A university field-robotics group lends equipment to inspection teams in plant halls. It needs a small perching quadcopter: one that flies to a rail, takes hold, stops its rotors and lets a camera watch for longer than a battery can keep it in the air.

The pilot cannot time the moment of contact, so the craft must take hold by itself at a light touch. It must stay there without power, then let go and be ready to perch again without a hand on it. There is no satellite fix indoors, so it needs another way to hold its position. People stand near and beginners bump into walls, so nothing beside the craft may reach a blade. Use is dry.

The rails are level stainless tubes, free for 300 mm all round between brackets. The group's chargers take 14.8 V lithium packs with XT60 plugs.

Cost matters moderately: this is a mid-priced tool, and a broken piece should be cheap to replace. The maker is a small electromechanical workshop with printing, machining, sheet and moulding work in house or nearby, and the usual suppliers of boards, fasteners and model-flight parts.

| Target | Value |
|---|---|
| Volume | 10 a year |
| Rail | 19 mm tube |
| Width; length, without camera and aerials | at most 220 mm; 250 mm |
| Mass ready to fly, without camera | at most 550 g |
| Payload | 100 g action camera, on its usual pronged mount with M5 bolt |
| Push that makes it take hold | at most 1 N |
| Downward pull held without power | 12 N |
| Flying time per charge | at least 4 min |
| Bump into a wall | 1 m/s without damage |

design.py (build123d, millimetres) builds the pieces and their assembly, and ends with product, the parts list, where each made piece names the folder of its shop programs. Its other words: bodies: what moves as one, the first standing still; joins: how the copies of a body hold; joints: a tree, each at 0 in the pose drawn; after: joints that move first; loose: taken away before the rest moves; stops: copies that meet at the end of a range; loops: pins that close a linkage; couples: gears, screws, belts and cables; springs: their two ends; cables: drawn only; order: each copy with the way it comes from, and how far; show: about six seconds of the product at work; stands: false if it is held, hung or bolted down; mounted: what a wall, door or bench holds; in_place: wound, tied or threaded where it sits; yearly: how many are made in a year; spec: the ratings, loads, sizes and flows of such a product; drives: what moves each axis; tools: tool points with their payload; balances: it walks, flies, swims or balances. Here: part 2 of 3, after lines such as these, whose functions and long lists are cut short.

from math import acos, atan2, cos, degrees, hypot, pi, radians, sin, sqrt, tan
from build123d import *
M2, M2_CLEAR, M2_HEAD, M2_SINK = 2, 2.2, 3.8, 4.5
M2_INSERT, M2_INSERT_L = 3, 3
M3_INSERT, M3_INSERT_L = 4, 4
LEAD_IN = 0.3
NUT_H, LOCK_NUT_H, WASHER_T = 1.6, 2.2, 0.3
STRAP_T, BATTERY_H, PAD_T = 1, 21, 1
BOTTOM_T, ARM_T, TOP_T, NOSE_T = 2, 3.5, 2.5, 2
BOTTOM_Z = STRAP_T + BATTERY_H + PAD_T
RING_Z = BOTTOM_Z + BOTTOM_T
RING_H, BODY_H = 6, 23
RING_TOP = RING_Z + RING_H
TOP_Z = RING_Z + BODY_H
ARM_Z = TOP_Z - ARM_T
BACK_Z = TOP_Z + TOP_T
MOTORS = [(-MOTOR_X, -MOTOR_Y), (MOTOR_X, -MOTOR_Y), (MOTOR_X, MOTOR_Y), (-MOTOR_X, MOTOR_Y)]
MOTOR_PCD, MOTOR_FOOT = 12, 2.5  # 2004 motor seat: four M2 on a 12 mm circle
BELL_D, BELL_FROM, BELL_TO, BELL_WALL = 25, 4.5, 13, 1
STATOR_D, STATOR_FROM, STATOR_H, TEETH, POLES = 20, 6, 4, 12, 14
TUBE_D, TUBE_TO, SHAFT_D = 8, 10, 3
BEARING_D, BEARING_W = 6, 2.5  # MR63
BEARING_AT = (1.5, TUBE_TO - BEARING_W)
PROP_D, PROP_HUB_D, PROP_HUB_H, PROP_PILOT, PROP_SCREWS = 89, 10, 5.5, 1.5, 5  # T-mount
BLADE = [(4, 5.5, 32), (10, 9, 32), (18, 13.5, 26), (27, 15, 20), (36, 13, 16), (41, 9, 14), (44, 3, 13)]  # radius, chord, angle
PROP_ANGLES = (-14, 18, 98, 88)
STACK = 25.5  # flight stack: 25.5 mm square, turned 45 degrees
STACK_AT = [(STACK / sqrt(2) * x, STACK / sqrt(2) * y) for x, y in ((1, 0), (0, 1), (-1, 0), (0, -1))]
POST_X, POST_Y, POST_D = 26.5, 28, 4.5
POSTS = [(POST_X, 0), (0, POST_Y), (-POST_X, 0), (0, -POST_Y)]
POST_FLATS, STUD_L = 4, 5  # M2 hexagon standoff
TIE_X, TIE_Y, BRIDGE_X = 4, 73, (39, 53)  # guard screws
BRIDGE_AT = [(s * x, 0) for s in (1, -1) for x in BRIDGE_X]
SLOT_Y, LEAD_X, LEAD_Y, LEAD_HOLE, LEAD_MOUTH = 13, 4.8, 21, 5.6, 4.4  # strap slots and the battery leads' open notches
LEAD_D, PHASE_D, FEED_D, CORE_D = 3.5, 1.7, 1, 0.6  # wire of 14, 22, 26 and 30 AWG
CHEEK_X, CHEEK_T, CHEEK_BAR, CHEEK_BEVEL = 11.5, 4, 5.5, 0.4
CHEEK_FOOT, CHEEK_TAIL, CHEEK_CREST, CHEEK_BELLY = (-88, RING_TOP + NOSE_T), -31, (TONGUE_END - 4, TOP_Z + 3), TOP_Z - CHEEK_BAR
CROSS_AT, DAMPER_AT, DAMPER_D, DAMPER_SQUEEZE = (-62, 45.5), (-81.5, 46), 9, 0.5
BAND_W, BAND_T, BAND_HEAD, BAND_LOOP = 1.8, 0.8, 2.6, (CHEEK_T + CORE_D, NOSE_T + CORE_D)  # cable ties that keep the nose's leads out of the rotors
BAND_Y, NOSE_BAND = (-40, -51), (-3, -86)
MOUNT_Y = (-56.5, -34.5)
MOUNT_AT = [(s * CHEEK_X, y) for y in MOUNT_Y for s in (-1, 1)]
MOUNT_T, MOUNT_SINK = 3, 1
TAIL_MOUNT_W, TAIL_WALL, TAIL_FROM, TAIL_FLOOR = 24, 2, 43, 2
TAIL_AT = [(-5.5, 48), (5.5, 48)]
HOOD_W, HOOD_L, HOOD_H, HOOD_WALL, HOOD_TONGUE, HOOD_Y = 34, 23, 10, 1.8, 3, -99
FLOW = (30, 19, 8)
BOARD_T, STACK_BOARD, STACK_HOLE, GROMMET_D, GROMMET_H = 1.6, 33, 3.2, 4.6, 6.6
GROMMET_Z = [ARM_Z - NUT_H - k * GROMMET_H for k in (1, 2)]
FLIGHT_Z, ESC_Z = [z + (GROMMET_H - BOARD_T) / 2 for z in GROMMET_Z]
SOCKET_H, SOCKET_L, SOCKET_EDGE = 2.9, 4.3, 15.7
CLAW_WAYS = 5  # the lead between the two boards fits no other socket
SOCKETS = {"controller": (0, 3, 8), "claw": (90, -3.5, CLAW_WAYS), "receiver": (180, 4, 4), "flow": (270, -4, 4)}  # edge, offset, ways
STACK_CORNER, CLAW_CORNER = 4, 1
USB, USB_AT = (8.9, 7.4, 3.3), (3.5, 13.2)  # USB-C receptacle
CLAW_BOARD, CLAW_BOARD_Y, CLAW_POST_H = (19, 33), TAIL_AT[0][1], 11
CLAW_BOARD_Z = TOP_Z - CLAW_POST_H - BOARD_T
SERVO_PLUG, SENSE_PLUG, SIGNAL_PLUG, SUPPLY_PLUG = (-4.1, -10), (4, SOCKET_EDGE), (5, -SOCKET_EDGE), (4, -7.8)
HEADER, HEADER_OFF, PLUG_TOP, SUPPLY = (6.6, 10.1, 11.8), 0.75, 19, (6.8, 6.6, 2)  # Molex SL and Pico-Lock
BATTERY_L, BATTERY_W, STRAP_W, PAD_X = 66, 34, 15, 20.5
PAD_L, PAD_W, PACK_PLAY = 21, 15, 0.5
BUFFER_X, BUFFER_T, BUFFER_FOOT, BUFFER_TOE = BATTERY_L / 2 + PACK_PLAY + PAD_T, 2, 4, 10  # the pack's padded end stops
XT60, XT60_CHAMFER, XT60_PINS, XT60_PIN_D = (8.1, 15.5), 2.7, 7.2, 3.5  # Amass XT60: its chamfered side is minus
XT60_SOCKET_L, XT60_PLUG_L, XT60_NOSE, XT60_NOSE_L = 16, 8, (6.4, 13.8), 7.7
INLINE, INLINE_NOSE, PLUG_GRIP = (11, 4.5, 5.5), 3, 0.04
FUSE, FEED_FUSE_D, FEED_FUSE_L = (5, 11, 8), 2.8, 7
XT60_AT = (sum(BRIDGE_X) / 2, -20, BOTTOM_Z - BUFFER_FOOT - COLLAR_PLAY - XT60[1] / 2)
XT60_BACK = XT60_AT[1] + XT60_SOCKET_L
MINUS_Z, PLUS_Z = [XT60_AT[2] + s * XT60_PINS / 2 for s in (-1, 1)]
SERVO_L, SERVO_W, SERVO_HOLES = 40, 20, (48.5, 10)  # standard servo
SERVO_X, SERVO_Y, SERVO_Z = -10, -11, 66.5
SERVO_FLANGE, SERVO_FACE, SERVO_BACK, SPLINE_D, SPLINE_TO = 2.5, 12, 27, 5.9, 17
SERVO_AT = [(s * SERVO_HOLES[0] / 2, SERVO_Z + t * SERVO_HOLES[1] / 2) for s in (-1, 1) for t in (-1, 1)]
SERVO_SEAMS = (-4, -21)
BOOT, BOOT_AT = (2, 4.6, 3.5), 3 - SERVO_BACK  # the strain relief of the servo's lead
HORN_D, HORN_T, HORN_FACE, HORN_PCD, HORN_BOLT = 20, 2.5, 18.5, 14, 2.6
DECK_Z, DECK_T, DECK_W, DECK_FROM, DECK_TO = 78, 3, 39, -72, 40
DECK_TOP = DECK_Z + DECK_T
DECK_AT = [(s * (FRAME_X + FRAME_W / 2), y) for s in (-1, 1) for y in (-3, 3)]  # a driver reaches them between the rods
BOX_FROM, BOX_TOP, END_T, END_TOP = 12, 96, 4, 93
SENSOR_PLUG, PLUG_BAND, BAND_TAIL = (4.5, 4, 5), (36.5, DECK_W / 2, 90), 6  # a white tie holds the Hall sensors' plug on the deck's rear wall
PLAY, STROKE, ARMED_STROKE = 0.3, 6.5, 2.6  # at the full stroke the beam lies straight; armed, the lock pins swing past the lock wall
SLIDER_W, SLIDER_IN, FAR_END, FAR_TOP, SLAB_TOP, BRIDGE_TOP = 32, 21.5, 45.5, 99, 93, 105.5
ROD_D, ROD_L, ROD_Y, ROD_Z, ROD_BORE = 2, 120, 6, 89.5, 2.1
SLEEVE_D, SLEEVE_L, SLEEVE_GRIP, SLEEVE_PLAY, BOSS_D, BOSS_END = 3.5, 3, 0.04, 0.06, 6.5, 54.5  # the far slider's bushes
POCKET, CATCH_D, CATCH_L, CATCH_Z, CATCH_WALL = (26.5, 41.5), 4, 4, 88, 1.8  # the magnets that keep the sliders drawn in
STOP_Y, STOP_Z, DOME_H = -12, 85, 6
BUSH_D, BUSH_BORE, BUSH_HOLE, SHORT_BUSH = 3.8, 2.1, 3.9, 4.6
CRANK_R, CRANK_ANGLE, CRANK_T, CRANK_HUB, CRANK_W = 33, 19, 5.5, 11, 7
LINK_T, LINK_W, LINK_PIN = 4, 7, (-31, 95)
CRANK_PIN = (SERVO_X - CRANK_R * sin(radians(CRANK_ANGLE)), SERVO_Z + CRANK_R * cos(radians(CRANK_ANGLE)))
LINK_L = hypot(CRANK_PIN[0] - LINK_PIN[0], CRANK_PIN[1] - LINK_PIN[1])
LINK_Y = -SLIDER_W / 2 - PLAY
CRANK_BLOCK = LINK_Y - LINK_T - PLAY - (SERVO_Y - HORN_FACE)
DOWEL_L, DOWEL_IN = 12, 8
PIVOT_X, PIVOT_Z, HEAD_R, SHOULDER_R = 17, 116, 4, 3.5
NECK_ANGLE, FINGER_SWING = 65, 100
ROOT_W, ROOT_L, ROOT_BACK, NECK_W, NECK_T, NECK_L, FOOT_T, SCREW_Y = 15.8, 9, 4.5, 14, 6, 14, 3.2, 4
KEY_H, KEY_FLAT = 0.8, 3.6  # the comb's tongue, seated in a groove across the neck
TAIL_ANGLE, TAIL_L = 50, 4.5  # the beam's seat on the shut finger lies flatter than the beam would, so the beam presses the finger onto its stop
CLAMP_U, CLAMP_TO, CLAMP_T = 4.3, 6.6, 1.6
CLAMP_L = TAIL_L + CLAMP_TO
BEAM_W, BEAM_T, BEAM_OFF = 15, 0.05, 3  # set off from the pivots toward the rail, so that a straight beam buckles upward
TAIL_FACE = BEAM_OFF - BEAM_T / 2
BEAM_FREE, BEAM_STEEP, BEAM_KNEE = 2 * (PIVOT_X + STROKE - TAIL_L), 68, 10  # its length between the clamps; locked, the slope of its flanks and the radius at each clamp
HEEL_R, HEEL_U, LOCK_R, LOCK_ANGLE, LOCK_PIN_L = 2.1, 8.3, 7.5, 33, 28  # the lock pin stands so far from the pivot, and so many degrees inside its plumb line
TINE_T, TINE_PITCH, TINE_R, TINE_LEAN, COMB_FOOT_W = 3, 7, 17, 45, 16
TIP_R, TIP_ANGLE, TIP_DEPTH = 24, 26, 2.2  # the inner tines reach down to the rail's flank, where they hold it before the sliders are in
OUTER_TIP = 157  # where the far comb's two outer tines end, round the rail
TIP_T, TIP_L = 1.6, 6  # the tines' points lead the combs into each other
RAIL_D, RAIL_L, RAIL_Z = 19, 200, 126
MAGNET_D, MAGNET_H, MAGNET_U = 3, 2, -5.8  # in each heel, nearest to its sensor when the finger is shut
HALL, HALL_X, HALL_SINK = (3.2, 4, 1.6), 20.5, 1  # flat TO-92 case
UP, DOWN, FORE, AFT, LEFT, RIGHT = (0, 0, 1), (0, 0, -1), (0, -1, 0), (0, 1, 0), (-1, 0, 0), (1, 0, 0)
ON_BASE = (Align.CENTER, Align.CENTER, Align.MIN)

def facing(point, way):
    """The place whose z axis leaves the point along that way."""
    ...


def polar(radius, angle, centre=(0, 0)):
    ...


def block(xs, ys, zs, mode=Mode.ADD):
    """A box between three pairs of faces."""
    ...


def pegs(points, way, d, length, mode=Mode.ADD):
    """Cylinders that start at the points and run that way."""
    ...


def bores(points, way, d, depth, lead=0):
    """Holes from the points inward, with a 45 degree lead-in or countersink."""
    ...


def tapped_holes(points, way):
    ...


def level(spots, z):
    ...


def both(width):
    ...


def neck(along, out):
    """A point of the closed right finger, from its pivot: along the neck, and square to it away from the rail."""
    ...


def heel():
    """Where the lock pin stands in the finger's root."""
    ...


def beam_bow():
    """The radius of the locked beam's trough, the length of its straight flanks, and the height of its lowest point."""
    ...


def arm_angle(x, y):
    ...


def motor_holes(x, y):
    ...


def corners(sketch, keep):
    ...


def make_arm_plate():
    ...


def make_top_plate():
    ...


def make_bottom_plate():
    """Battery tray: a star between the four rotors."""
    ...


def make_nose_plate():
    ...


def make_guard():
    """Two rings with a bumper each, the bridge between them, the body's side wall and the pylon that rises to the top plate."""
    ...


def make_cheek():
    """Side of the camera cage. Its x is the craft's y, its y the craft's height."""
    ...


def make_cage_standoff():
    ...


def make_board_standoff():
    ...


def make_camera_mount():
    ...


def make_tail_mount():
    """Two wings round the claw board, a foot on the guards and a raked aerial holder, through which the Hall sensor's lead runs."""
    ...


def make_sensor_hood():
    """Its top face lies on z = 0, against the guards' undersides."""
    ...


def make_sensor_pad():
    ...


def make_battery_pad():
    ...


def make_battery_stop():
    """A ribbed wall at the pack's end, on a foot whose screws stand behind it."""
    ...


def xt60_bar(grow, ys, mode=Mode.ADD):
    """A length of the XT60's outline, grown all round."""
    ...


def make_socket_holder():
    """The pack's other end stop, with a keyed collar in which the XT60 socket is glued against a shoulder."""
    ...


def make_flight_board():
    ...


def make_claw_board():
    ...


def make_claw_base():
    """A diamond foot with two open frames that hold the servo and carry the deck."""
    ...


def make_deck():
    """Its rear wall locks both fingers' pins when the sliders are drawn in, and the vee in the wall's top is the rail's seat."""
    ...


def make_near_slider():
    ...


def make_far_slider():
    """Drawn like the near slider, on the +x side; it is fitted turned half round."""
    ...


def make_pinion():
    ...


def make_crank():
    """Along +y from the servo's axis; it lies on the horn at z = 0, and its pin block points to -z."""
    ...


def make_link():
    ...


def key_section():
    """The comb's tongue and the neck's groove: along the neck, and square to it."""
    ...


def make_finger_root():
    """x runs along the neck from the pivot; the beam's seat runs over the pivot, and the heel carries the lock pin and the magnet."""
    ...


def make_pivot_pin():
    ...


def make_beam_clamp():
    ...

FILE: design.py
def comb(tines, slots_from):
    """The hooked half of the right finger, about its pivot."""
    width = (tines - 1) * TINE_PITCH + TINE_T
    rail = (-PIVOT_X, RAIL_Z - PIVOT_Z)
    centre, tip_centre = [polar(r - RAIL_D / 2, TINE_LEAN - 90, rail) for r in (TINE_R, TIP_R)]
    touch, tip, point = polar(RAIL_D / 2, TINE_LEAN + 90, rail), *[polar(TIP_R + t, 180 - TIP_ANGLE, tip_centre) for t in (0, TIP_DEPTH)]
    under = lambda x: (x, centre[1] + sqrt(TINE_R**2 - (x - centre[0]) ** 2))
    foot, top = neck(NECK_L, -NECK_T / 2), NECK_L + FOOT_T
    with BuildPart() as part:
        with BuildSketch(Plane.XZ) as profile:
            with BuildLine():
                Polyline(under(foot[0] - 1.5), foot, *[neck(u, -n) for u, n in key_section()], neck(NECK_L, NECK_T / 2), neck(top, NECK_T / 2), neck(top, -NECK_T / 2), (4.5, 20))
                Spline((4.5, 20), (0, 24), (-9, 26), (-17, 25.3), (-24, 21), point)
                Line(point, tip)
                RadiusArc(tip, touch, TIP_R)
                ThreePointArc(touch, under(centre[0]), under(foot[0] - 1.5))
            make_face()
            fillet(corners(profile, lambda x, z: (x > 7.5 and z > 14) or x < tip[0] + 0.1), 0.6)
            fillet(corners(profile, lambda x, z: x > 0 and z > 19), 2)
        extrude(amount=width / 2, both=True)
        with BuildSketch() as plan:
            side = [(-40, width / 2), (7.5 - 1.5 * (width - COMB_FOOT_W) / 2, width / 2), (7.5, COMB_FOOT_W / 2), (12, COMB_FOOT_W / 2)]
            Polygon(*[(x, -y) for x, y in side], *reversed(side), align=None)
            fillet(corners(plan, lambda x, y: -20 < x < 7), 8)
        extrude(amount=30, mode=Mode.INTERSECT)
        for k in range(tines - 1):
            y = (k - (tines - 2) / 2) * TINE_PITCH
            with BuildSketch():
                with Locations((slots_from - 20, y)):
                    SlotOverall(40, TINE_PITCH - TINE_T)
            extrude(amount=30, mode=Mode.SUBTRACT)
        with BuildSketch():
            with Locations((point[0] + TIP_L / 2, 0)):
                with GridLocations(1, TINE_PITCH, 1, tines + 1):
                    Trapezoid(TINE_PITCH - TIP_T, TIP_L, degrees(atan2(TIP_L, (TINE_T - TIP_T) / 2)), rotation=-90)
        extrude(amount=30, mode=Mode.SUBTRACT)
        way, (x, z) = (cos(radians(NECK_ANGLE)), 0, sin(radians(NECK_ANGLE))), neck(NECK_L - KEY_H, 0)
        bores([(x, s * SCREW_Y, z) for s in (-1, 1)], way, M2_CLEAR, KEY_H + FOOT_T)
    return part.part


def make_near_comb():
    return comb(4, 0)


def make_far_comb():
    rail = (-PIVOT_X, RAIL_Z - PIVOT_Z)
    with BuildPart() as part:
        add(comb(5, -5.5))
        for s in (-1, 1):
            with BuildSketch(Plane.XZ.offset(2 * s * TINE_PITCH)):
                Polygon(rail, polar(RAIL_D, OUTER_TIP, rail), polar(RAIL_D, 200, rail), align=None)
            extrude(amount=TINE_PITCH / 2, both=True, mode=Mode.SUBTRACT)
    return part.part


def make_beam():
    """A flat strip, drawn buckled as it sits in the locked claw; the origin is its lowest point."""
    radius, flank, _ = beam_bow()
    knee = polar(BEAM_KNEE, BEAM_STEEP - 90, polar(flank, BEAM_STEEP, polar(radius, BEAM_STEEP - 90, (0, radius))))
    trough = lambda t: polar(radius - t, BEAM_STEEP - 90, (0, radius))
    bend = lambda t, slope: polar(BEAM_KNEE + t, slope + 90, knee)
    end = lambda t: polar(CLAMP_L, TAIL_ANGLE, bend(t, TAIL_ANGLE))
    with BuildPart() as part:
        with BuildSketch(Plane.XZ):
            with BuildLine():
                for t in both(BEAM_T):
                    ThreePointArc((-trough(t)[0], trough(t)[1]), (0, t), trough(t))
                for s in (-1, 1):
                    side = lambda *points: [(s * x, z) for x, z in points]
                    for t in both(BEAM_T):
                        Line(*side(trough(t), bend(t, BEAM_STEEP)))
                        ThreePointArc(*side(*[bend(t, slope) for slope in (BEAM_STEEP, (BEAM_STEEP + TAIL_ANGLE) / 2, TAIL_ANGLE)]))
                        Line(*side(bend(t, TAIL_ANGLE), end(t)))
                    Line(*side(*[end(t) for t in both(BEAM_T)]))
            make_face()
        extrude(amount=BEAM_W / 2, both=True)
        x, z = polar(CLAMP_U - CLAMP_TO, TAIL_ANGLE, end(-1))
        for s in (-1, 1):
            bores([(s * x, t * SCREW_Y, z) for t in (-1, 1)], (-s * sin(radians(TAIL_ANGLE)), 0, cos(radians(TAIL_ANGLE))), M2_CLEAR, 2)
    return part.part


def make_short_bush():
    with BuildPart() as part:
        Cylinder(BUSH_D / 2, SHORT_BUSH, align=ON_BASE)
        chamfer(part.edges().filter_by(GeomType.CIRCLE), 0.2)
        bores([(0, 0, 0)], UP, BUSH_BORE, SHORT_BUSH)
    return part.part


# ---------------------------------------------------------------- bought units


def make_motor_base():
    """z runs from the seat toward the propeller."""
    with BuildPart() as part:
        with BuildSketch():
            for angle in (45, -45):
                SlotCenterToCenter(MOTOR_PCD, 4.4, rotation=angle)
            Circle(5.5)
        extrude(amount=MOTOR_FOOT)
        Cylinder(TUBE_D / 2, TUBE_TO, align=ON_BASE)
        bores([(0, 0, 0)], UP, BEARING_D - 1, TUBE_TO)
        bores([(0, 0, 0)], UP, BEARING_D, BEARING_AT[0] + BEARING_W)
        bores([(0, 0, TUBE_TO)], DOWN, BEARING_D, BEARING_W)
        bores(level([polar(MOTOR_PCD / 2, 45 + 90 * k) for k in range(4)], 0), UP, M2, MOTOR_FOOT)
    return part.part


def make_motor_stator():
    with BuildPart() as part:
        with BuildSketch(Plane.XY.offset(STATOR_FROM)):
            Circle(STATOR_D / 2)
            Circle(STATOR_D / 2 - 0.7, mode=Mode.SUBTRACT)
            with PolarLocations(STATOR_D / 2, TEETH, 180 / TEETH):
                Rectangle(2, 1.2, mode=Mode.SUBTRACT)
            with PolarLocations(7.25, TEETH):
                Rectangle(4.9, 1.4)
            Circle(5.2)
            Circle(TUBE_D / 2, mode=Mode.SUBTRACT)
        extrude(amount=STATOR_H)
    return part.part


def make_motor_winding():
    with BuildPart() as part:
        with BuildSketch(Plane.YZ.offset(5.8)) as coil:
            with Locations((0, STATOR_FROM + STATOR_H / 2)):
                RectangleRounded(2.9, STATOR_H + 2.4, 1.1)
                Rectangle(1.4, STATOR_H, mode=Mode.SUBTRACT)
        turn = extrude(amount=3.3, mode=Mode.PRIVATE)
        with PolarLocations(0, TEETH):
            add(turn)
        pegs([(0, 0, STATOR_FROM - 0.9)], UP, 12.6, 0.7)
        bores([(0, 0, STATOR_FROM - 0.9)], UP, 10.6, 0.7)
    return part.part


def make_motor_bearing():
    with BuildPart() as part:
        Cylinder(BEARING_D / 2, BEARING_W, align=ON_BASE)
        bores([(0, 0, 0)], UP, SHAFT_D + 0.04, BEARING_W)
    return part.part


def make_motor_bell():
    with BuildPart() as part:
        with BuildSketch(Plane.XZ):
            r, lid = BELL_D / 2, BELL_TO - 1.3
            Polygon((0, 0.8), (2.2, 0.8), (2.2, BEARING_AT[0] - 0.1), (SHAFT_D / 2, BEARING_AT[0] - 0.1), (SHAFT_D / 2, TUBE_TO + 0.3), (4.4, TUBE_TO + 0.3), (5, lid), (r - BELL_WALL, lid),
                    (r - BELL_WALL, BELL_FROM), (r, BELL_FROM), (r, lid), (r - 1.3, BELL_TO), (PROP_PILOT / 2, BELL_TO), (PROP_PILOT / 2, BELL_TO + 4), (0, BELL_TO + 4), align=None)
        revolve(axis=Axis.Z)
        with BuildSketch(Plane.XY.offset(BELL_TO)):
            with PolarLocations(8, 6):
                RectangleRounded(4.4, 5.2, 1.6)
        extrude(amount=-1.3, mode=Mode.SUBTRACT)
        bores([(s * PROP_SCREWS / 2, 0, BELL_TO) for s in (-1, 1)], DOWN, M2, BELL_TO - TUBE_TO)
    return part.part


def make_motor_magnets():
    r = BELL_D / 2 - BELL_WALL
    with BuildPart() as part:
        with BuildSketch(Plane.XY.offset(STATOR_FROM - 0.5)):
            Circle(r)
            Circle(STATOR_D / 2 + 0.25, mode=Mode.SUBTRACT)
            with PolarLocations(r - 1.2, POLES):
                Rectangle(2, 0.9, mode=Mode.SUBTRACT)
        extrude(amount=STATOR_H + 1)
    return part.part


def make_left_propeller():
    """It lifts when it turns clockwise, seen from above."""
    with BuildPart() as blade:
        for r, chord, angle in BLADE:
            with BuildSketch(Plane.YZ.offset(r)):
                with Locations((0, PROP_HUB_H / 2)):
                    Ellipse(chord / 2, 0.7 - r / 110, rotation=-angle)
        loft()
    with BuildPart() as part:
        Cylinder(PROP_HUB_D / 2, PROP_HUB_H, align=ON_BASE)
        with PolarLocations(0, 3, 30):
            add(blade.part)
        bores([(0, 0, 0)], UP, PROP_PILOT + 0.05, PROP_HUB_H)
        bores([(s * PROP_SCREWS / 2, 0, 0) for s in (-1, 1)], UP, 2.1, PROP_HUB_H)
    return part.part


def make_right_propeller():
    with BuildPart() as part:
        add(make_left_propeller().mirror(Plane.YZ))
    return part.part


def make_servo_case():
    """z is the output's axis, from the flange's seat."""
    middle = -SERVO_X
    with BuildPart() as part:
        with BuildSketch(Plane.XY.offset(-SERVO_BACK)):
            with Locations((middle, 0)):
                RectangleRounded(SERVO_L, SERVO_W, 1.5)
        extrude(amount=SERVO_BACK + SERVO_FACE)
        chamfer(part.faces().sort_by(Axis.Z)[-1].edges(), 1)
        for z in SERVO_SEAMS:
            with BuildSketch(Plane.XY.offset(z)):
                with Locations((middle, 0)):
                    Rectangle(SERVO_L + 1, SERVO_W + 1)
                    RectangleRounded(SERVO_L - 0.6, SERVO_W - 0.6, 1.2, mode=Mode.SUBTRACT)
            extrude(amount=0.4, mode=Mode.SUBTRACT)  # seams of the gear cover and the back
        with BuildSketch():
            with Locations((middle, 0)):
                RectangleRounded(SERVO_HOLES[0] + 7, SERVO_W - 1, 1.5)
        extrude(amount=SERVO_FLANGE)
        block((middle - SERVO_L / 2 - BOOT[0], middle - SERVO_L / 2), both(BOOT[1]), [BOOT_AT + z for z in both(BOOT[2])])
        pegs([(0, 0, SERVO_FACE)], UP, 16, 1.2)
        block((15, 26), both(16), (SERVO_FACE - 0.3, SERVO_FACE), Mode.SUBTRACT)
        bores([(x - SERVO_X, z - SERVO_Z, 0) for x, z in SERVO_AT], UP, 3.4, SERVO_FLANGE)
        bores([(0, 0, SERVO_FACE + 1.2)], DOWN, SPLINE_D + 0.1, 7)
    return part.part


def make_servo_output():
    with BuildPart() as part:
        pegs([(0, 0, SERVO_FACE - 5.7)], UP, SPLINE_D, SPLINE_TO - SERVO_FACE + 5.7)
        bores([(0, 0, SPLINE_TO)], DOWN, 2.5, 6)
    return part.part


def make_servo_horn():
    with BuildPart() as part:
        pegs([(0, 0, HORN_FACE)], DOWN, HORN_D, HORN_T)
        chamfer(part.edges().filter_by(GeomType.CIRCLE), 0.4)
        pegs([(0, 0, HORN_FACE)], DOWN, 9, 4.8)
        bores([(0, 0, SPLINE_TO)], DOWN, SPLINE_D, 4)
        bores([(0, 0, HORN_FACE)], DOWN, 2.8, 2)
        bores(level([polar(HORN_PCD / 2, 90 * k) for k in range(4)], HORN_FACE), DOWN, 2.5, HORN_T)
    return part.part


def make_motor_controller():
    """Four channels of six transistors on one board; it lies square here and is fitted turned."""
    with BuildPart() as part:
        with BuildSketch():
            RectangleRounded(STACK_BOARD, STACK_BOARD, STACK_CORNER)
            with Locations(*[polar(hypot(LEAD_X, LEAD_Y), arm_angle(s * LEAD_X, LEAD_Y) - 45) for s in (-1, 1)]):
                RectangleRounded(5.6, 5.6, 1.5)  # the battery's pads
            with GridLocations(STACK, STACK, 2, 2):
                Circle(STACK_HOLE / 2, mode=Mode.SUBTRACT)
        extrude(amount=BOARD_T)
        with PolarLocations(10.5, 4):
            with Locations((0, 0, BOARD_T / 2)):
                with GridLocations(1, 4.2, 1, 3):
                    Box(3.3, 3.3, BOARD_T + 2)
        with Locations((0, 0, BOARD_T / 2)):
            with GridLocations(6, 6, 2, 2):
                Box(4, 4, BOARD_T + 1.8)
    return part.part


def make_grommet():
    with BuildPart() as part:
        Cylinder(STACK_HOLE / 2, GROMMET_H, align=ON_BASE)
        pegs([(0, 0, 0), (0, 0, (GROMMET_H + BOARD_T) / 2)], UP, GROMMET_D, (GROMMET_H - BOARD_T) / 2)
        bores([(0, 0, 0)], UP, M2, GROMMET_H)
    return part.part


def make_lead_grommet():
    with BuildPart() as part:
        Cylinder(LEAD_HOLE / 2, BOTTOM_T, align=ON_BASE)
        pegs([(0, 0, -1), (0, 0, BOTTOM_T)], UP, 7, 1)
        bores([(0, 0, -1)], UP, LEAD_D + 0.1, BOTTOM_T + 2)
    return part.part


def make_damper():
    with BuildPart() as part:
        Cylinder((DAMPER_D + DAMPER_SQUEEZE) / 2, CHEEK_T, align=ON_BASE)
        bores([(0, 0, 0)], UP, M2_CLEAR, CHEEK_T)
        for z, way in ((0, UP), (CHEEK_T, DOWN)):
            with BuildSketch(Plane((0, 0, z), z_dir=way)):
                Circle(DAMPER_D / 2 - 1)
                Circle(2.3, mode=Mode.SUBTRACT)
            extrude(amount=1.2, mode=Mode.SUBTRACT)
    return part.part


def sh_socket(ways):
    """JST SH socket; the wires leave along +x."""
    with BuildPart() as part:  # drawn in one with its plug
        block((-SOCKET_L, 0), both(ways + 2), (0, SOCKET_H))
        block((0, 1.5), both(ways + 1), (0.3, SOCKET_H - 0.3))
    return part.part


def make_wide_socket():
    return sh_socket(8)


def make_socket():
    return sh_socket(4)


def make_claw_socket():
    return sh_socket(CLAW_WAYS)


def make_servo_plug():
    """Upright on its middle pin; the shroud keys the plug and takes its latch."""
    with BuildPart() as part:  # header and plug drawn in one
        with Locations((HEADER_OFF, 0)):
            Box(*HEADER, align=ON_BASE)
        block(both(2.6), both(7.6), (HEADER[2], PLUG_TOP))
        block((1.3, 3.6), both(3), (HEADER[2], PLUG_TOP - 3))
    return part.part


def make_supply_socket():
    """It hangs under its board; the wires leave along -y."""
    with BuildPart() as part:  # drawn in one with its plug
        block(both(SUPPLY[0]), both(SUPPLY[1]), (-SUPPLY[2], 0))
        block(both(SUPPLY[0] - 1), (-SUPPLY[1] / 2 - 1.5, 0), (-SUPPLY[2] + 0.1, -0.1))
    return part.part


def make_usb_socket():
    """It hangs under its board; the mouth looks along +y."""
    with BuildPart() as part:
        with BuildSketch(Plane.XZ):
            with Locations((0, -USB[2] / 2)):
                RectangleRounded(USB[0], USB[2], 1.3)
        extrude(amount=USB[1] / 2, both=True)
        with BuildSketch(Plane.XZ.offset(-USB[1] / 2)):
            with Locations((0, -USB[2] / 2)):
                SlotOverall(8.3, 2.6)
                Rectangle(6.7, 0.7, mode=Mode.SUBTRACT)
        extrude(amount=6.2, mode=Mode.SUBTRACT)
    return part.part


def make_frame_standoff():
    with BuildPart() as part:
        with BuildSketch():
            RegularPolygon(POST_FLATS / 2, 6, major_radius=False)
        extrude(amount=BODY_H)
        pegs([(0, 0, BODY_H)], UP, M2, STUD_L)
        chamfer(part.edges().group_by(Axis.Z)[-1], LEAD_IN)
        tapped_holes([(0, 0, 0)], UP)
    return part.part


def make_capacitor():
    with BuildPart() as part:
        Cylinder(5, 16, align=ON_BASE)
        fillet(part.edges().filter_by(GeomType.CIRCLE), 0.8)
    return part.part


def make_receiver():
    with BuildPart() as part:
        with BuildSketch():
            RectangleRounded(23, 14, 1.5)
        extrude(amount=1.6)
        block((-1, 4), (0.5, 5.5), (1.6, 2.5))
        block((-4, 6), (-3.5, -1.5), (1.6, 2.8))
        block((6, 9), (1, 5), (1.6, 2.6))
        pegs([(-8, 3, 1.6), (-8, -4, 1.6)], UP, 2.4, 1.8)  # U.FL aerial sockets
    return part.part


def make_flow_sensor():
    with BuildPart() as part:
        with BuildSketch():
            RectangleRounded(*FLOW[:2], 1.5)
        extrude(amount=-FLOW[2])
        pegs([(-8, 0, -FLOW[2]), (3, 0, -FLOW[2]), (10, 0, -FLOW[2])], DOWN, 6, 2)
        block((-7, -1), (-FLOW[1] / 2 - 1.5, 0), (-4.5, -1.5))
        block((7, 9), (-FLOW[1] / 2 - 0.6, 0), (-7.2, -6))  # lamp
    return part.part


def make_hall_sensor():
    with BuildPart() as part:
        Box(*HALL, align=ON_BASE)
        chamfer(part.edges().filter_by(Axis.X).group_by(Axis.Z)[-1], 0.6)
    return part.part


def make_sensor_socket():
    with BuildPart() as part:
        Box(*INLINE, align=ON_BASE)
        chamfer(part.edges().filter_by(Axis.X), 0.4)
        block((1.5, INLINE[0] / 2), both(INLINE_NOSE), (1, 4.5), Mode.SUBTRACT)
    return part.part


def make_sensor_plug():
    """Drawn about its socket's origin."""
    mouth, (length, width, height) = INLINE[0] / 2, SENSOR_PLUG
    with BuildPart() as part:
        block((mouth, mouth + length), both(width), [INLINE[2] / 2 + z for z in both(height)])
        block((mouth + 2.75, mouth + length), both(1.5), (INLINE[2] / 2, 6))
        block((2, mouth), both(INLINE_NOSE + PLUG_GRIP), (1, 4.5))
    return part.part


def make_fuse():
    with BuildPart() as part:
        Box(*FUSE, align=(Align.CENTER, Align.MIN, Align.CENTER))
        fillet(part.edges().filter_by(Axis.Y), 1.5)
    return part.part


def make_feed_fuse():
    with BuildPart() as part:
        with BuildSketch():
            RectangleRounded(FEED_FUSE_D, FEED_FUSE_D, 0.6)
        extrude(amount=FEED_FUSE_L)
    return part.part


def cable_tie(width, height, head_x):
    """Drawn tight, about the middle of its loop's lower side; what it holds runs along y."""
    with BuildPart() as part:
        with BuildSketch(Plane.XZ):
            with Locations((0, height / 2)):
                RectangleRounded(width + 2 * BAND_T, height + 2 * BAND_T, BAND_T)
                Rectangle(width, height, mode=Mode.SUBTRACT)
        extrude(amount=BAND_W / 2, both=True)
        block([head_x + x for x in both(BAND_HEAD)], both(BAND_HEAD), (-BAND_HEAD, 0))
    return part.part


def make_cable_tie():
    return cable_tie(*BAND_LOOP, 0)


def make_plug_tie():
    side = SENSOR_PLUG[1] / 2
    with BuildPart() as part:
        add(cable_tie(SENSOR_PLUG[1], BOX_TOP + (INLINE[2] + SENSOR_PLUG[2]) / 2 - PLUG_BAND[2], side + BAND_T - BAND_HEAD / 2))
        block((side, side + BAND_T), both(BAND_W), (-BAND_TAIL, 0))
    return part.part


def make_battery():
    with BuildPart() as part:
        Box(BATTERY_L, BATTERY_W, BATTERY_H, align=ON_BASE)
        fillet(part.edges(), 2)
    return part.part


def make_strap():
    with BuildPart() as part:
        with BuildSketch(Plane.YZ):
            for grow, mode in ((STRAP_T, Mode.ADD), (0, Mode.SUBTRACT)):
                with Locations((0, STRAP_T + BATTERY_H / 2)):
                    RectangleRounded(BATTERY_W + 2 * grow, BATTERY_H + 2 * grow, 2 + grow, mode=mode)
                with Locations((0, BOTTOM_Z - 1)):
                    RectangleRounded(2 * (SLOT_Y - 1.5 + grow), 2 * (BOTTOM_T + 1 + grow), 0.05 + grow, mode=mode)
        extrude(amount=STRAP_W / 2, both=True)
    return part.part


def xt60(ys, grooves):
    """One half of an XT60 pair, beside the plane in which they meet."""
    with BuildPart() as part:  # its solder cups are left off
        xt60_bar(0, ys)
        for s in (-1, 1):
            for y in grooves:
                block((s * XT60[0] / 2, s * (XT60[0] / 2 - 0.3)), (y - 0.6, y + 0.6), (-3, 6), Mode.SUBTRACT)
    return part.part


def make_battery_plug():
    with BuildPart() as part:
        add(xt60((-XT60_PLUG_L, 0), (-2, -4, -6)))
        xt60_bar((XT60_NOSE[0] + PLUG_GRIP - XT60[0]) / 2, (0, XT60_NOSE_L))
        bores([(0, XT60_NOSE_L, z) for z in both(XT60_PINS)], FORE, XT60_PIN_D, XT60_NOSE_L)
    return part.part


def make_power_socket():
    with BuildPart() as part:
        add(xt60((0, XT60_SOCKET_L), (10, 12, 14)))
        xt60_bar((XT60_NOSE[0] - XT60[0]) / 2, (0, XT60_NOSE_L + PLAY), Mode.SUBTRACT)
        pegs([(0, XT60_NOSE_L + PLAY, z) for z in both(XT60_PINS)], FORE, XT60_PIN_D, XT60_NOSE_L - 1)
    return part.part


def make_rail():
    with BuildPart() as part:
        Cylinder(RAIL_D / 2, RAIL_L)
        Cylinder(RAIL_D / 2 - 0.5, RAIL_L, mode=Mode.SUBTRACT)
    return part.part


# ---------------------------------------------------------------- standard parts


def screw(kind, d, length):
    """Origin under the head, shank toward -z; a countersunk screw's origin is its top."""
    head, high = {("cap", 2): (M2_HEAD, 2), ("pan", 2): (4, 1.6), ("pan", 3): (5.6, 2.4), ("button", 2.5): (4.7, 1.4), ("sunk", 2): (M2_SINK, 0), ("set", 3): (0, 0)}[kind, d]
    with BuildPart() as part:
        pegs([(0, 0, 0)], DOWN, d, length)
        chamfer(part.edges().group_by(Axis.Z)[0], 0.12 * d)
        if kind == "sunk":
            with Locations(facing((0, 0, 0), DOWN)):
                Cone(head / 2, d / 2, (head - d) / 2, align=ON_BASE)
        elif head:
            Cylinder(head / 2, high, align=ON_BASE)
            fillet(part.edges().group_by(Axis.Z)[-1], {"cap": 0.2, "pan": 0.55 * high, "button": 0.85 * high}[kind])
        with BuildSketch(Plane.XY.offset(high)):
            if kind == "pan":
                Rectangle(0.55 * head, 0.25 * d)
                Rectangle(0.25 * d, 0.55 * head)
            else:
                RegularPolygon(0.65 if kind == "sunk" else 0.75, 6, major_radius=False)
        extrude(amount=-0.45 * d, mode=Mode.SUBTRACT)
    return part.part


def nut(d, flats, high, crown=0):
    with BuildPart() as part:
        with BuildSketch():
            RegularPolygon(flats / 2, 6, major_radius=False)
        extrude(amount=high)
        if crown:
            pegs([(0, 0, high)], UP, 0.95 * flats, crown)
            fillet(part.edges().group_by(Axis.Z)[-1], min(0.8 * crown, 0.45 * flats))
        bores([(0, 0, 0)], UP, d, high + (crown if crown < 1 else 1.2))
    return part.part


def ring(outer, bore, length, way=UP):
    with BuildPart() as part:
        pegs([(0, 0, 0)], way, outer, length)
        if bore:
            bores([(0, 0, 0)], way, bore, length)
        else:
            chamfer(part.edges().filter_by(GeomType.CIRCLE), 0.2)
    return part.part


# ---------------------------------------------------------------- places

FLIP = Rot(180, 0, 0)
HALF_TURN = Rot(0, 0, 180)
STACK_TURN = Rot(0, 0, 45)
SEATS = [Pos(x, y, ARM_Z) * Rot(0, 0, arm_angle(x, y)) * FLIP for x, y in MOTORS]
ROTORS = [Pos(x, y, ARM_Z) * Rot(0, 0, angle) * FLIP for (x, y), angle in zip(MOTORS, PROP_ANGLES)]
CHEEKS = [Plane.YZ.offset(s * CHEEK_X - CHEEK_T / 2).location for s in (-1, 1)]
SERVO = Plane((SERVO_X, SERVO_Y, SERVO_Z), x_dir=RIGHT, z_dir=FORE).location
HORN = SERVO * Rot(0, 0, CRANK_ANGLE)
CRANK = HORN * Pos(0, 0, HORN_FACE)

LINK = Plane((LINK_PIN[0], LINK_Y, LINK_PIN[1]), x_dir=(CRANK_PIN[0] - LINK_PIN[0], 0, CRANK_PIN[1] - LINK_PIN[1]), z_dir=FORE).location
LINK_SEAT = LINK * Pos(0, 0, -PLAY)
PIVOTS = [turn * Pos(PIVOT_X, 0, PIVOT_Z) for turn in (Location(), HALF_TURN)]
ROOTS = [pivot * Rot(0, -NECK_ANGLE, 0) for pivot in PIVOTS]
PIVOT_ENDS = [facing((x, s * SLIDER_W / 2, PIVOT_Z), (0, s, 0)) for x in (PIVOT_X, -PIVOT_X) for s in (-1, 1)]
TAILS = [pivot * Rot(0, -TAIL_ANGLE, 0) for pivot in PIVOTS]
HEELS = [root * facing((heel()[0], -s * ROOT_W / 2, heel()[1]), (0, s, 0)) for root, s in zip(ROOTS, (1, -1))]
NECK_SEATS = [root * facing((NECK_L - KEY_H, s * SCREW_Y, 0), RIGHT) for root in ROOTS for s in (-1, 1)]
TAIL_SEATS = [place * Pos(CLAMP_U, s * SCREW_Y, TAIL_FACE) for place in TAILS for s in (-1, 1)]
BEAM_Z = beam_bow()[2]
FLIGHT = Pos(0, 0, FLIGHT_Z) * STACK_TURN
SOCKET_AT = {name: FLIGHT * Rot(0, 0, edge) * Pos(SOCKET_EDGE, offset, BOARD_T) for name, (edge, offset, ways) in SOCKETS.items()}
CLAW_TOP = Pos(0, CLAW_BOARD_Y, CLAW_BOARD_Z + BOARD_T)
SOCKET_AT |= {"signal": CLAW_TOP * Pos(*SIGNAL_PLUG) * Rot(0, 0, -90), "sense": CLAW_TOP * Pos(*SENSE_PLUG) * Rot(0, 0, 90)}
SERVO_PLUG_AT = CLAW_TOP * Pos(*SERVO_PLUG)
SUPPLY_AT = CLAW_TOP * Pos(*SUPPLY_PLUG, -BOARD_T)
FUSE_AT = Pos(XT60_AT[0], XT60_BACK, PLUS_Z)
FEED_FUSE_AT = Pos(LEAD_X, LEAD_Y + 0.5, ESC_Z + BOARD_T) * STACK_TURN
BANDS = [*[Pos(s * (CHEEK_X - CORE_D / 2), y, CHEEK_BELLY) for s in (-1, 1) for y in BAND_Y], Pos(*NOSE_BAND, RING_TOP)]
PADS = [*[Pos(s * PAD_X, 0, BOTTOM_Z - PAD_T) for s in (-1, 1)], *[Plane((s * BUFFER_X, 0, BOTTOM_Z - PAD_T - PAD_W / 2), x_dir=AFT, z_dir=(-s, 0, 0)).location for s in (-1, 1)]]
RECEIVER = Plane((-CHEEK_X + CHEEK_T / 2, -78.5, 52), x_dir=(0, 1, 0.15), z_dir=RIGHT).location
STOP_TIP = -FAR_END - STROKE
STOP = facing((STOP_TIP - DOME_H, STOP_Y, STOP_Z), RIGHT)
BLOCK_AT = (29.5, PLUG_BAND[1], BOX_TOP)
HALLS = [turn * Pos(HALL_X, 0, BRIDGE_TOP - HALL_SINK) for turn in (Location(), HALF_TURN)]

if __name__ == "__main__":
    cap5, cap6, cap8, cap10, cap14 = [screw("cap", 2, length) for length in (5, 6, 8, 10, 14)]
    pan4, pan5, pan6, pan8, pan_m3 = *[screw("pan", 2, length) for length in (4, 5, 6, 8)], screw("pan", 3, 6)
    sunk6, sunk25 = screw("sunk", 2, 6), screw("sunk", 2, 25)
    insert, large_insert = ring(M2_INSERT, 2, M2_INSERT_L, DOWN), ring(M3_INSERT, 3, M3_INSERT_L, DOWN)
    plain_nut, lock_nut, washer = nut(2, 4, NUT_H), nut(2, 4, NUT_H, LOCK_NUT_H - NUT_H), ring(5, 2.2, WASHER_T)
    guard, cheek, damper, grommet, socket, claw_socket = make_guard(), make_cheek(), make_damper(), make_grommet(), make_socket(), make_claw_socket()
    frame_standoff, board_standoff, battery_pad, lead_grommet = make_frame_standoff(), make_board_standoff(), make_battery_pad(), make_lead_grommet()
    base, stator, winding, bearing = make_motor_base(), make_motor_stator(), make_motor_winding(), make_motor_bearing()
    bell, magnets, left_propeller, right_propeller = make_motor_bell(), make_motor_magnets(), make_left_propeller(), make_right_propeller()
    root, clamp, pivot_pin, short_bush, rod = make_finger_root(), make_beam_clamp(), make_pivot_pin(), make_short_bush(), ring(ROD_D, 0, ROD_L)
    sleeve, catch, lock_pin = ring(SLEEVE_D + SLEEVE_GRIP, ROD_D + SLEEVE_PLAY, SLEEVE_L), ring(CATCH_D, 0, CATCH_L), ring(2, 0, LOCK_PIN_L)
    tie, magnet, hall_sensor = make_cable_tie(), ring(MAGNET_D, 0, MAGNET_H), make_hall_sensor()
    assembly = Compound(children=[
        Pos(0, 0, ARM_Z) * make_arm_plate(),  # Arm plate-1
        Pos(0, 0, TOP_Z) * make_top_plate(),  # Top plate-1
        Pos(0, 0, BOTTOM_Z) * make_bottom_plate(),  # Bottom plate-1
        Pos(0, 0, RING_TOP) * make_nose_plate(),  # Nose plate-1
        *[Pos(0, 0, RING_Z) * turn * guard for turn in (Location(), HALF_TURN)],  # Guard
        *[Pos(x, y, RING_Z) * frame_standoff for x, y in POSTS],  # Frame standoff
        *[facing((x, y, BOTTOM_Z), DOWN) * sunk6 for x, y in POSTS],  # Bottom screw
        HALF_TURN * make_battery_stop(),  # Battery stop-1
        Location() * make_socket_holder(),  # Socket holder-1
        *[facing((-x, 0, BOTTOM_Z - BUFFER_FOOT), DOWN) * cap10 for x in BRIDGE_X],  # Guard screw
        *[facing((x, 0, BOTTOM_Z - BUFFER_FOOT), DOWN) * cap10 for x in BRIDGE_X],  # Socket screw
        *[facing((x, y, RING_Z), DOWN) * insert for x, y in BRIDGE_AT],  # Guard insert
        *[place * cheek for place in CHEEKS],  # Cheek
        *[place * Pos(*DAMPER_AT) * damper for place in CHEEKS],  # Camera damper
        CHEEKS[0] * Pos(*CROSS_AT, CHEEK_T) * make_cage_standoff(),  # Cage standoff-1
        *[facing((s * (CHEEK_X + CHEEK_T / 2), *CROSS_AT), (s, 0, 0)) * cap8 for s in (-1, 1)],  # Cage screw
        *[facing((s * CHEEK_X, CHEEK_FOOT[0], RING_TOP), DOWN) * cap6 for s in (-1, 1)],  # Foot screw
        Pos(0, 0, BACK_Z) * make_camera_mount(),  # Camera mount-1
        *[Pos(x, y, BACK_Z + MOUNT_T - MOUNT_SINK) * pan8 for x, y in MOUNT_AT],  # Mount screw
        Location() * make_tail_mount(),  # Tail mount-1
        *[facing((s * TIE_X, TIE_Y, RING_TOP), DOWN) * insert for s in (-1, 1)],  # Tail insert
        *[facing((s * TIE_X, TIE_Y, RING_Z), DOWN) * cap10 for s in (-1, 1)],  # Tail screw
        *[Pos(x, y, BACK_Z + TAIL_FLOOR) * cap8 for x, y in TAIL_AT],  # Tail top screw
        Pos(0, 0, RING_Z) * make_sensor_hood(),  # Sensor hood-1
        *[facing((s * TIE_X, -TIE_Y, RING_Z - HOOD_TONGUE), DOWN) * cap14 for s in (-1, 1)],  # Nose screw
        *[Pos(s * TIE_X, -TIE_Y, RING_TOP + NOSE_T) * lock_nut for s in (-1, 1)],  # Nose nut
        Pos(0, HOOD_Y, RING_Z - HOOD_WALL - PAD_T) * make_sensor_pad(),  # Sensor pad-1
        Pos(0, HOOD_Y, RING_Z - HOOD_WALL - PAD_T) * make_flow_sensor(),  # Flow sensor-1
        RECEIVER * make_receiver(),  # Receiver-1
        *[place * tie for place in BANDS],  # Cable tie
        *[seat * base for seat in SEATS],  # Motor base
        *[seat * stator for seat in SEATS],  # Motor stator
        *[seat * winding for seat in SEATS],  # Motor winding
        *[seat * Pos(0, 0, z) * bearing for seat in SEATS for z in BEARING_AT],  # Motor bearing
        *[rotor * bell for rotor in ROTORS],  # Motor bell
        *[rotor * magnets for rotor in ROTORS],  # Motor magnets
        *[Pos(x, y, TOP_Z) * pan6 for motor in MOTORS for x, y in motor_holes(*motor)],  # Motor screw
        *[rotor * Pos(0, 0, BELL_TO) * right_propeller for rotor in ROTORS[0::2]],  # Right propeller
        *[rotor * Pos(0, 0, BELL_TO) * left_propeller for rotor in ROTORS[1::2]],  # Left propeller
        *[rotor * Pos(s * PROP_SCREWS / 2, 0, BELL_TO + PROP_HUB_H) * cap8 for rotor in ROTORS for s in (-1, 1)],  # Propeller screw
        *[Pos(x, y, BACK_Z) * sunk25 for x, y in STACK_AT],  # Stack screw
        *[Pos(x, y, ARM_Z - NUT_H) * plain_nut for x, y in STACK_AT],  # Stack nut
        *[Pos(x, y, z) * grommet for z in GROMMET_Z for x, y in STACK_AT],  # Grommet
        *[facing((x, y, GROMMET_Z[1]), DOWN) * lock_nut for x, y in STACK_AT],  # Stack lock nut
        FLIGHT * make_flight_board(),  # Flight board-1
        SOCKET_AT["controller"] * make_wide_socket(),  # Controller socket-1
        *[SOCKET_AT[name] * socket for name in ("receiver", "flow", "sense")],  # Signal socket
        *[SOCKET_AT[name] * claw_socket for name in ("claw", "signal")],  # Claw socket
        FLIGHT * Pos(*USB_AT) * make_usb_socket(),  # USB socket-1
        Pos(0, 0, ESC_Z) * STACK_TURN * make_motor_controller(),  # Motor controller-1
        FEED_FUSE_AT * make_feed_fuse(),  # Feed fuse-1
        facing((0, -POST_Y - 9, TOP_Z - 5), FORE) * make_capacitor(),  # Capacitor-1
        Pos(0, CLAW_BOARD_Y, CLAW_BOARD_Z) * make_claw_board(),  # Claw board-1
        *[Pos(x, y, TOP_Z - CLAW_POST_H) * board_standoff for x, y in TAIL_AT],  # Board standoff
        *[facing((x, y, CLAW_BOARD_Z), DOWN) * cap5 for x, y in TAIL_AT],  # Board screw
        SERVO_PLUG_AT * make_servo_plug(),  # Servo plug-1
        SUPPLY_AT * make_supply_socket(),  # Supply socket-1
        *[place * battery_pad for place in PADS],  # Battery pad
        Pos(0, 0, STRAP_T) * make_battery(),  # Battery-1
        Location() * make_strap(),  # Battery strap-1
        *[Pos(s * LEAD_X, LEAD_Y, BOTTOM_Z) * lead_grommet for s in (-1, 1)],  # Lead grommet
        FUSE_AT * make_fuse(),  # Main fuse-1
        Pos(XT60_AT) * make_power_socket(),  # Power socket-1
        Pos(XT60_AT) * make_battery_plug(),  # Battery plug-1
        Pos(0, 0, BACK_Z) * make_claw_base(),  # Claw base-1
        *[facing((x, y, BACK_Z), DOWN) * insert for x, y in POSTS],  # Base insert
        *[Pos(x, y, DECK_Z) * insert for x, y in DECK_AT],  # Frame insert
        *[facing((x, SERVO_Y, z), FORE) * large_insert for x, z in SERVO_AT],  # Servo insert
        SERVO * make_servo_case(),  # Servo case-1
        SERVO * make_servo_output(),  # Servo output-1
        *[facing((x, SERVO_Y - SERVO_FLANGE, z), FORE) * pan_m3 for x, z in SERVO_AT],  # Servo screw
        HORN * make_servo_horn(),  # Servo horn-1
        CRANK * make_crank(),  # Crank-1
        CRANK * Pos(0, 0, CRANK_T) * screw("button", 2.5, 10),  # Horn screw-1
        CRANK * Pos(0, HORN_PCD / 2, CRANK_T) * screw("button", 2.5, 8),  # Crank screw-1
        CRANK * Pos(0, CRANK_R, DOWEL_IN - CRANK_BLOCK - DOWEL_L) * ring(2, 0, DOWEL_L),  # Crank pin-1
        LINK * make_link(),  # Link-1
        Location() * make_deck(),  # Deck-1
        *[Pos(x, y, DECK_TOP) * sunk6 for x, y in DECK_AT],  # Deck screw
        Pos(0, 0, DECK_TOP + PLAY) * make_pinion(),  # Pinion-1
        *[place * insert for place in (Pos(0, 0, DECK_TOP), LINK_SEAT)],  # Axle insert
        *[place * short_bush for place in (Pos(0, 0, DECK_TOP), LINK_SEAT)],  # Short bush
        *[place * Pos(0, 0, SHORT_BUSH) * washer for place in (Pos(0, 0, DECK_TOP), LINK_SEAT)],  # Axle washer
        *[place * Pos(0, 0, SHORT_BUSH + WASHER_T) * pan8 for place in (Pos(0, 0, DECK_TOP), LINK_SEAT)],  # Axle screw
        facing((DECK_FROM, STOP_Y, STOP_Z), LEFT) * large_insert,  # Stop insert-1
        STOP * Pos(0, 0, 3 - 16) * FLIP * screw("set", 3, 16),  # Stop screw-1
        facing((DECK_FROM + END_T, STOP_Y, STOP_Z), RIGHT) * nut(3, 5.5, 1.5),  # Stop lock nut-1
        STOP * nut(3, 5.5, 2.4, DOME_H - 2.4),  # Stop dome nut-1
        Location() * make_near_slider(),  # Near slider-1
        HALF_TURN * make_far_slider(),  # Far slider-1
        *[facing((x, s * ROD_Y, ROD_Z), way) * sleeve for x, way in ((-SLIDER_IN, LEFT), (-BOSS_END, RIGHT)) for s in (-1, 1)],  # Rod bush
        *[facing((x, 0, CATCH_Z), RIGHT) * catch for x in (-POCKET[1] + PLAY, -FAR_END)],  # Catch magnet
        *[facing((DECK_TO, s * ROD_Y, ROD_Z), LEFT) * rod for s in (-1, 1)],  # Guide rod
        *[place * root for place in ROOTS],  # Finger root
        *[place * insert for place in NECK_SEATS + TAIL_SEATS],  # Root insert
        *[place * FLIP * pivot_pin for place in PIVOT_ENDS[::2]],  # Pivot pin
        *[place * pan4 for place in PIVOT_ENDS],  # Pivot screw
        *[place * lock_pin for place in HEELS],  # Lock pin
        PIVOTS[0] * make_near_comb(),  # Near comb-1
        PIVOTS[1] * make_far_comb(),  # Far comb-1
        *[place * Pos(0, 0, KEY_H + FOOT_T) * pan8 for place in NECK_SEATS],  # Comb screw
        Pos(0, 0, BEAM_Z) * make_beam(),  # Beam-1
        *[place * Pos(0, 0, TAIL_FACE + BEAM_T) * clamp for place in TAILS],  # Beam clamp
        *[place * Pos(0, 0, BEAM_T + CLAMP_T) * pan5 for place in TAIL_SEATS],  # Clamp screw
        *[place * Pos(MAGNET_U, 0, -ROOT_BACK) * magnet for place in ROOTS],  # Finger magnet
        *[place * hall_sensor for place in HALLS],  # Hall sensor
        Pos(BLOCK_AT) * make_sensor_socket(),  # Sensor socket-1
        Pos(BLOCK_AT) * make_sensor_plug(),  # Sensor plug-1
        Pos(PLUG_BAND) * Rot(0, 0, 90) * make_plug_tie(),  # Plug tie-1
        facing((0, 0, RAIL_Z), AFT) * make_rail(),  # Rail-1
    ])

# ---------------------------------------------------------------- product


def copies(name, *numbers):
    return [f"{name}-{n}" for n in numbers]


def upto(name, count):
    return copies(name, *range(1, count + 1))


def spot(place, *point):
    return [round(v, 2) for v in (place * Pos(*point)).position]


def along(place, point, way, body="frame"):
    """A cable's point and heading, given in a piece's coordinates."""
    return [body, spot(place, *point), [round(a - b, 3) for a, b in zip(spot(place, *way), spot(place, 0, 0, 0))]]


def via(point, way, body="frame"):
    return [body, list(point), list(way)]


def leaving(socket, sign=1):
    return along(SOCKET_AT[socket], (1.5, 0, SOCKET_H / 2), (sign, 0, 0))


def cable(d, colour, *through):
    return {"d": d, "finish": f"{colour} plastic", "through": list(through)}


def ribbon(d, colours, across, *through, twists=()):
    """Three cores side by side; across is the way that they lie at the first point, and twists are (point, degrees)."""
    sides = [Vector(across) * d]
    for k, ((_, _, old), (_, _, new)) in enumerate(zip(through, through[1:]), 1):
        axis = Vector(old).cross(Vector(new))
        side = sides[-1].rotate(Axis((0, 0, 0), axis), Vector(old).get_angle(Vector(new))) if axis.length else sides[-1]
        sides.append(side.rotate(Axis((0, 0, 0), new), dict(twists).get(k, 0)))
    return [cable(d, colour, *[[body, spot(Pos(at), *side * k), way] for (body, at, way), side in zip(through, sides)]) for k, colour in enumerate(colours, -1)]


def tied(s):
    """From the flight board's side of the cage along the inside of a cheek, through both its ties."""
    x, z = s * (CHEEK_X - CHEEK_T / 2 - CORE_D / 2), CHEEK_BELLY + BAND_LOOP[1] / 2
    return [via((s * 11.5, -21, 42), (-s * 0.45, -1, 0.05)), via((s * 8.6, CHEEK_TAIL, z - 0.6), (0, -1, 0.1)), *[via((x, y, z), FORE) for y in BAND_Y]]


def phase_wire(motor, k):
    """Under the arm, over the guard's wall and down to its pad on the motor controller."""
    x, y = MOTORS[motor]
    side = -1 if x * y > 0 else 1
    arm, edge = Rot(0, 0, arm_angle(x, y)), Rot(0, 0, arm_angle(x / abs(x), y / abs(y)))
    pitch, arm_z, pad_z = side * (PHASE_D + 0.1), ARM_Z - PHASE_D / 2 - 0.05, ESC_Z + BOARD_T + PHASE_D / 2
    lane = side * 3.8 + pitch * k
    return cable(PHASE_D, "black", along(arm, (hypot(x, y) - 5.3, pitch * (k - 1), ARM_Z - MOTOR_FOOT / 2), LEFT), along(arm, (44, pitch * k, arm_z), LEFT),
                 along(edge, (26, lane - side * 1.4, arm_z), LEFT), along(edge, (20.7, lane - side * 0.7, (arm_z + pad_z) / 2), (-0.15, side * 0.02, -1)), along(edge, (15.6, lane, pad_z), LEFT))


def put(names, way, travel, **more):
    return {"put": [names] if isinstance(names, str) else names, "from": [round(v, 4) for v in way], "travel": travel, **more}


def led(name, *path):
    return {"put": [name] if isinstance(name, str) else name, "path": [list(move) for move in path]}


def group(name, first, *steps):
    return {"group": name, "steps": [{"put": [first]}, *steps]}


def way_of(place, way):
    return along(place, (0, 0, 0), way)[2]


def made(name, material, finish, **more):
    return {name: {"folder": name.lower().replace(" ", "_"), "material": material, "finish": finish, **more}}


def bought(what, *names, **more):
    return {name: {"bought": what, **more} for name in names}


def tapped(d, pitch, *runs, male=False):
    return [{"male": male, "d": d, "pitch": pitch, "from": list(a), "to": list(b)} for a, b in runs]


def motor_parts(k):
    return [f"Motor {part}-{k}" for part in ("base", "stator", "winding", "bell", "magnets")] + copies("Motor bearing", 2 * k - 1, 2 * k)


def finger(k):
    """The copies of the near (1) or far (2) finger."""
    pair = (2 * k - 1, 2 * k)
    return [f"Finger root-{k}", f"Beam clamp-{k}", ("Near comb-1", "Far comb-1")[k - 1], f"Lock pin-{k}", f"Finger magnet-{k}",
            *copies("Root insert", *[n + 4 * set_ for set_ in range(2) for n in pair]),
            *[c for name in ("Comb screw", "Clamp screw") for c in copies(name, *pair)]]


def root_group(k):
    place, first = ROOTS[k - 1], 2 * k - 1
    return group(f"root {k}", f"Finger root-{k}", put(copies("Root insert", first, first + 1), way_of(place, RIGHT), 6),
                 put(copies("Root insert", first + 4, first + 5), way_of(TAILS[k - 1], UP), 8), put(f"Finger magnet-{k}", way_of(place, DOWN), 5))


def crank_angle(stroke):
    """How far the crank turns from the lock to move each slider out by that stroke."""
    x, z = SERVO_X - LINK_PIN[0] + stroke, LINK_PIN[1] - SERVO_Z
    return round(degrees(atan2(x, z) - acos((CRANK_R**2 + hypot(x, z) ** 2 - LINK_L**2) / (2 * CRANK_R * hypot(x, z)))) - CRANK_ANGLE, 2)


LIME, ORANGE, CARBON, ANODISED, STEEL = "#c6ea2c plastic", "#ffb31a plastic", "#1c1d1f plastic", "black anodised", "stainless steel"
LAMINATE = "phenolic laminate"
SOFT_PRINT = "PETG"
MOTOR = "brushless outrunner motor 2004, 3000 rpm/V, 16.8 V 15 A"
SERVO_NAME = "standard digital servo, metal gears 300:1, 6 V 2.5 A, 1.1 N m"
PROPELLERS = ["Right propeller-1", "Left propeller-1", "Right propeller-2", "Left propeller-2"]
CRANK_SWEEP, ARMED = crank_angle(STROKE), crank_angle(ARMED_STROKE)
ARCH = 36  # how far the armed beam's arch tilts each finger from where the beam is straight
FINGERS = ("near finger", "far finger")


def spin(turns):
    return {f"rotor {k}": 360 * turns * (-1) ** (k + 1) for k in (1, 2, 3, 4)}


def fingers(angle):
    return dict.fromkeys(FINGERS, angle)


product = {
    "name": "Perching quadcopter with a bistable claw",
    "yearly": 10,
    "pieces": {
        **made("Arm plate", LAMINATE, CARBON), **made("Top plate", LAMINATE, CARBON), **made("Bottom plate", LAMINATE, CARBON), **made("Nose plate", LAMINATE, CARBON),
        **made("Guard", "PA12", "gloss black paint"),
        **made("Cheek", "aluminium 6061-T6", ANODISED, threads=tapped(2, 0.4, *[((y, TOP_Z, CHEEK_T / 2), (y, TOP_Z - CHEEK_BAR, CHEEK_T / 2)) for y in MOUNT_Y])),
        **made("Cage standoff", "aluminium 6061-T6", ANODISED), **made("Board standoff", "aluminium 6061-T6", ANODISED),
        **made("Camera mount", SOFT_PRINT, ORANGE), **made("Tail mount", SOFT_PRINT, ORANGE), **made("Sensor hood", "PETG", "#dcdcda plastic"),
        **made("Battery stop", "PETG", "black plastic"), **made("Socket holder", "PETG", "black plastic"),
        **made("Sensor pad", "foam", "#a8946a plastic"), **made("Battery pad", "rubber", "black rubber"),
        **made("Flight board", "FR4", "black plastic"), **made("Claw board", "FR4", "green plastic"),
        **made("Claw base", "PETG", LIME), **made("Deck", "PETG", LIME), **made("Near slider", "PETG", LIME), **made("Far slider", "PETG", LIME), **made("Pinion", "PETG", LIME),
        **made("Crank", "PETG", LIME), **made("Link", "PETG", LIME), **made("Finger root", "PETG", LIME), **made("Beam clamp", "PETG", LIME),
        **made("Near comb", "PETG", LIME), **made("Far comb", "PETG", LIME),
        **made("Beam", "stainless spring steel 301", "blackened steel", flexible=True),
        **made("Pivot pin", "brass C360", "brass"), **made("Short bush", "brass C360", "brass"),
        **bought(MOTOR, "Motor base", finish=ANODISED, grams=1.4, threads=tapped(2, 0.4, *[((*p, 0), (*p, MOTOR_FOOT)) for p in [polar(MOTOR_PCD / 2, 45 + 90 * k) for k in range(4)]])),
        **bought(MOTOR, "Motor stator", finish="dark grey paint", grams=4.1), **bought(MOTOR, "Motor winding", finish="copper", grams=3),
        **bought(MOTOR, "Motor bearing", finish=STEEL, grams=0.3), **bought(MOTOR, "Motor magnets", finish="nickel", grams=2.7),
        **bought(MOTOR, "Motor bell", finish=ANODISED, grams=5, threads=tapped(2, 0.4, *[((x, 0, BELL_TO), (x, 0, TUBE_TO + 0.3)) for x in both(PROP_SCREWS)])),
        **bought(f"three-blade propeller {PROP_D} mm, T-mount, left hand", "Left propeller", material="PC", finish="clear", grams=1.8),
        **bought(f"three-blade propeller {PROP_D} mm, T-mount, right hand", "Right propeller", material="PC", finish="clear", grams=1.8),
        **bought(SERVO_NAME, "Servo case", finish="black plastic", grams=56),
        **bought(SERVO_NAME, "Servo output", finish=STEEL, grams=2, threads=tapped(2.5, 0.45, ((0, 0, SPLINE_TO), (0, 0, SPLINE_TO - 6)))),
        **bought("servo disc horn 20 mm, 25-tooth spline", "Servo horn", material="aluminium 6061-T6", finish="aluminium", grams=2,
                 threads=tapped(2.5, 0.45, *[((*p, HORN_FACE), (*p, HORN_FACE - HORN_T)) for p in [polar(HORN_PCD / 2, 90 * k) for k in range(4)]])),
        **bought("four-channel brushless motor controller, 16.8 V 4 x 35 A, 25.5 mm", "Motor controller", finish="black plastic", grams=12),
        **bought("low-ESR electrolytic capacitor 470 uF 35 V, 10 x 16", "Capacitor", finish="black plastic", grams=2),
        **bought("2.4 GHz diversity radio receiver, 5 V 0.1 A", "Receiver", finish="#7f8f8a plastic", grams=2),
        **bought("optical-flow and range sensor, 5 V 0.1 A", "Flow sensor", finish="#5c5c64 plastic", grams=5),
        **bought("linear Hall sensor DRV5055A2, 3.3 V", "Hall sensor", finish="black plastic", grams=0.1),
        **bought("lithium-polymer battery pack 4S 14.8 V 850 mAh 95C", "Battery", finish="#26262a plastic", grams=102),
        **bought("hook-and-loop battery strap 15 x 160", "Battery strap", material="fabric", finish="black fabric", grams=2, flexible=True),
        **bought("black nylon cable tie 1.8 x 60", "Cable tie", material="PA6", finish="black plastic", grams=0.05, flexible=True),
        **bought("white nylon cable tie 1.8 x 60", "Plug tie", material="PA6", finish="white plastic", grams=0.05, flexible=True),
        **bought("XT60 plug, 60 A", "Battery plug", finish="#f0b820 plastic", grams=3.5), **bought("XT60 socket for cable, 60 A", "Power socket", finish="#f0b820 plastic", grams=4),
        **bought("JST SH socket and plug, 8 ways", "Controller socket", finish="white plastic", grams=0.3),
        **bought("JST SH socket and plug, 4 ways", "Signal socket", finish="white plastic", grams=0.2),
        **bought(f"JST SH socket and plug, {CLAW_WAYS} ways", "Claw socket", finish="white plastic", grams=0.2),
        **bought("Molex SL latching header and plug, 3 ways, 2.54 mm", "Servo plug", finish="black plastic", grams=1),
        **bought("Molex Pico-Lock socket and plug, 2 ways, 2.5 A", "Supply socket", finish="black plastic", grams=0.2),
        **bought("USB-C socket, 16 pins", "USB socket", finish=STEEL, grams=0.7),
        **bought("in-line socket, 4 ways, 1.25 mm", "Sensor socket", finish="#26242e plastic", grams=0.4),
        **bought("in-line plug, 4 ways, 1.25 mm", "Sensor plug", finish="#eeeed8 plastic", grams=0.2),
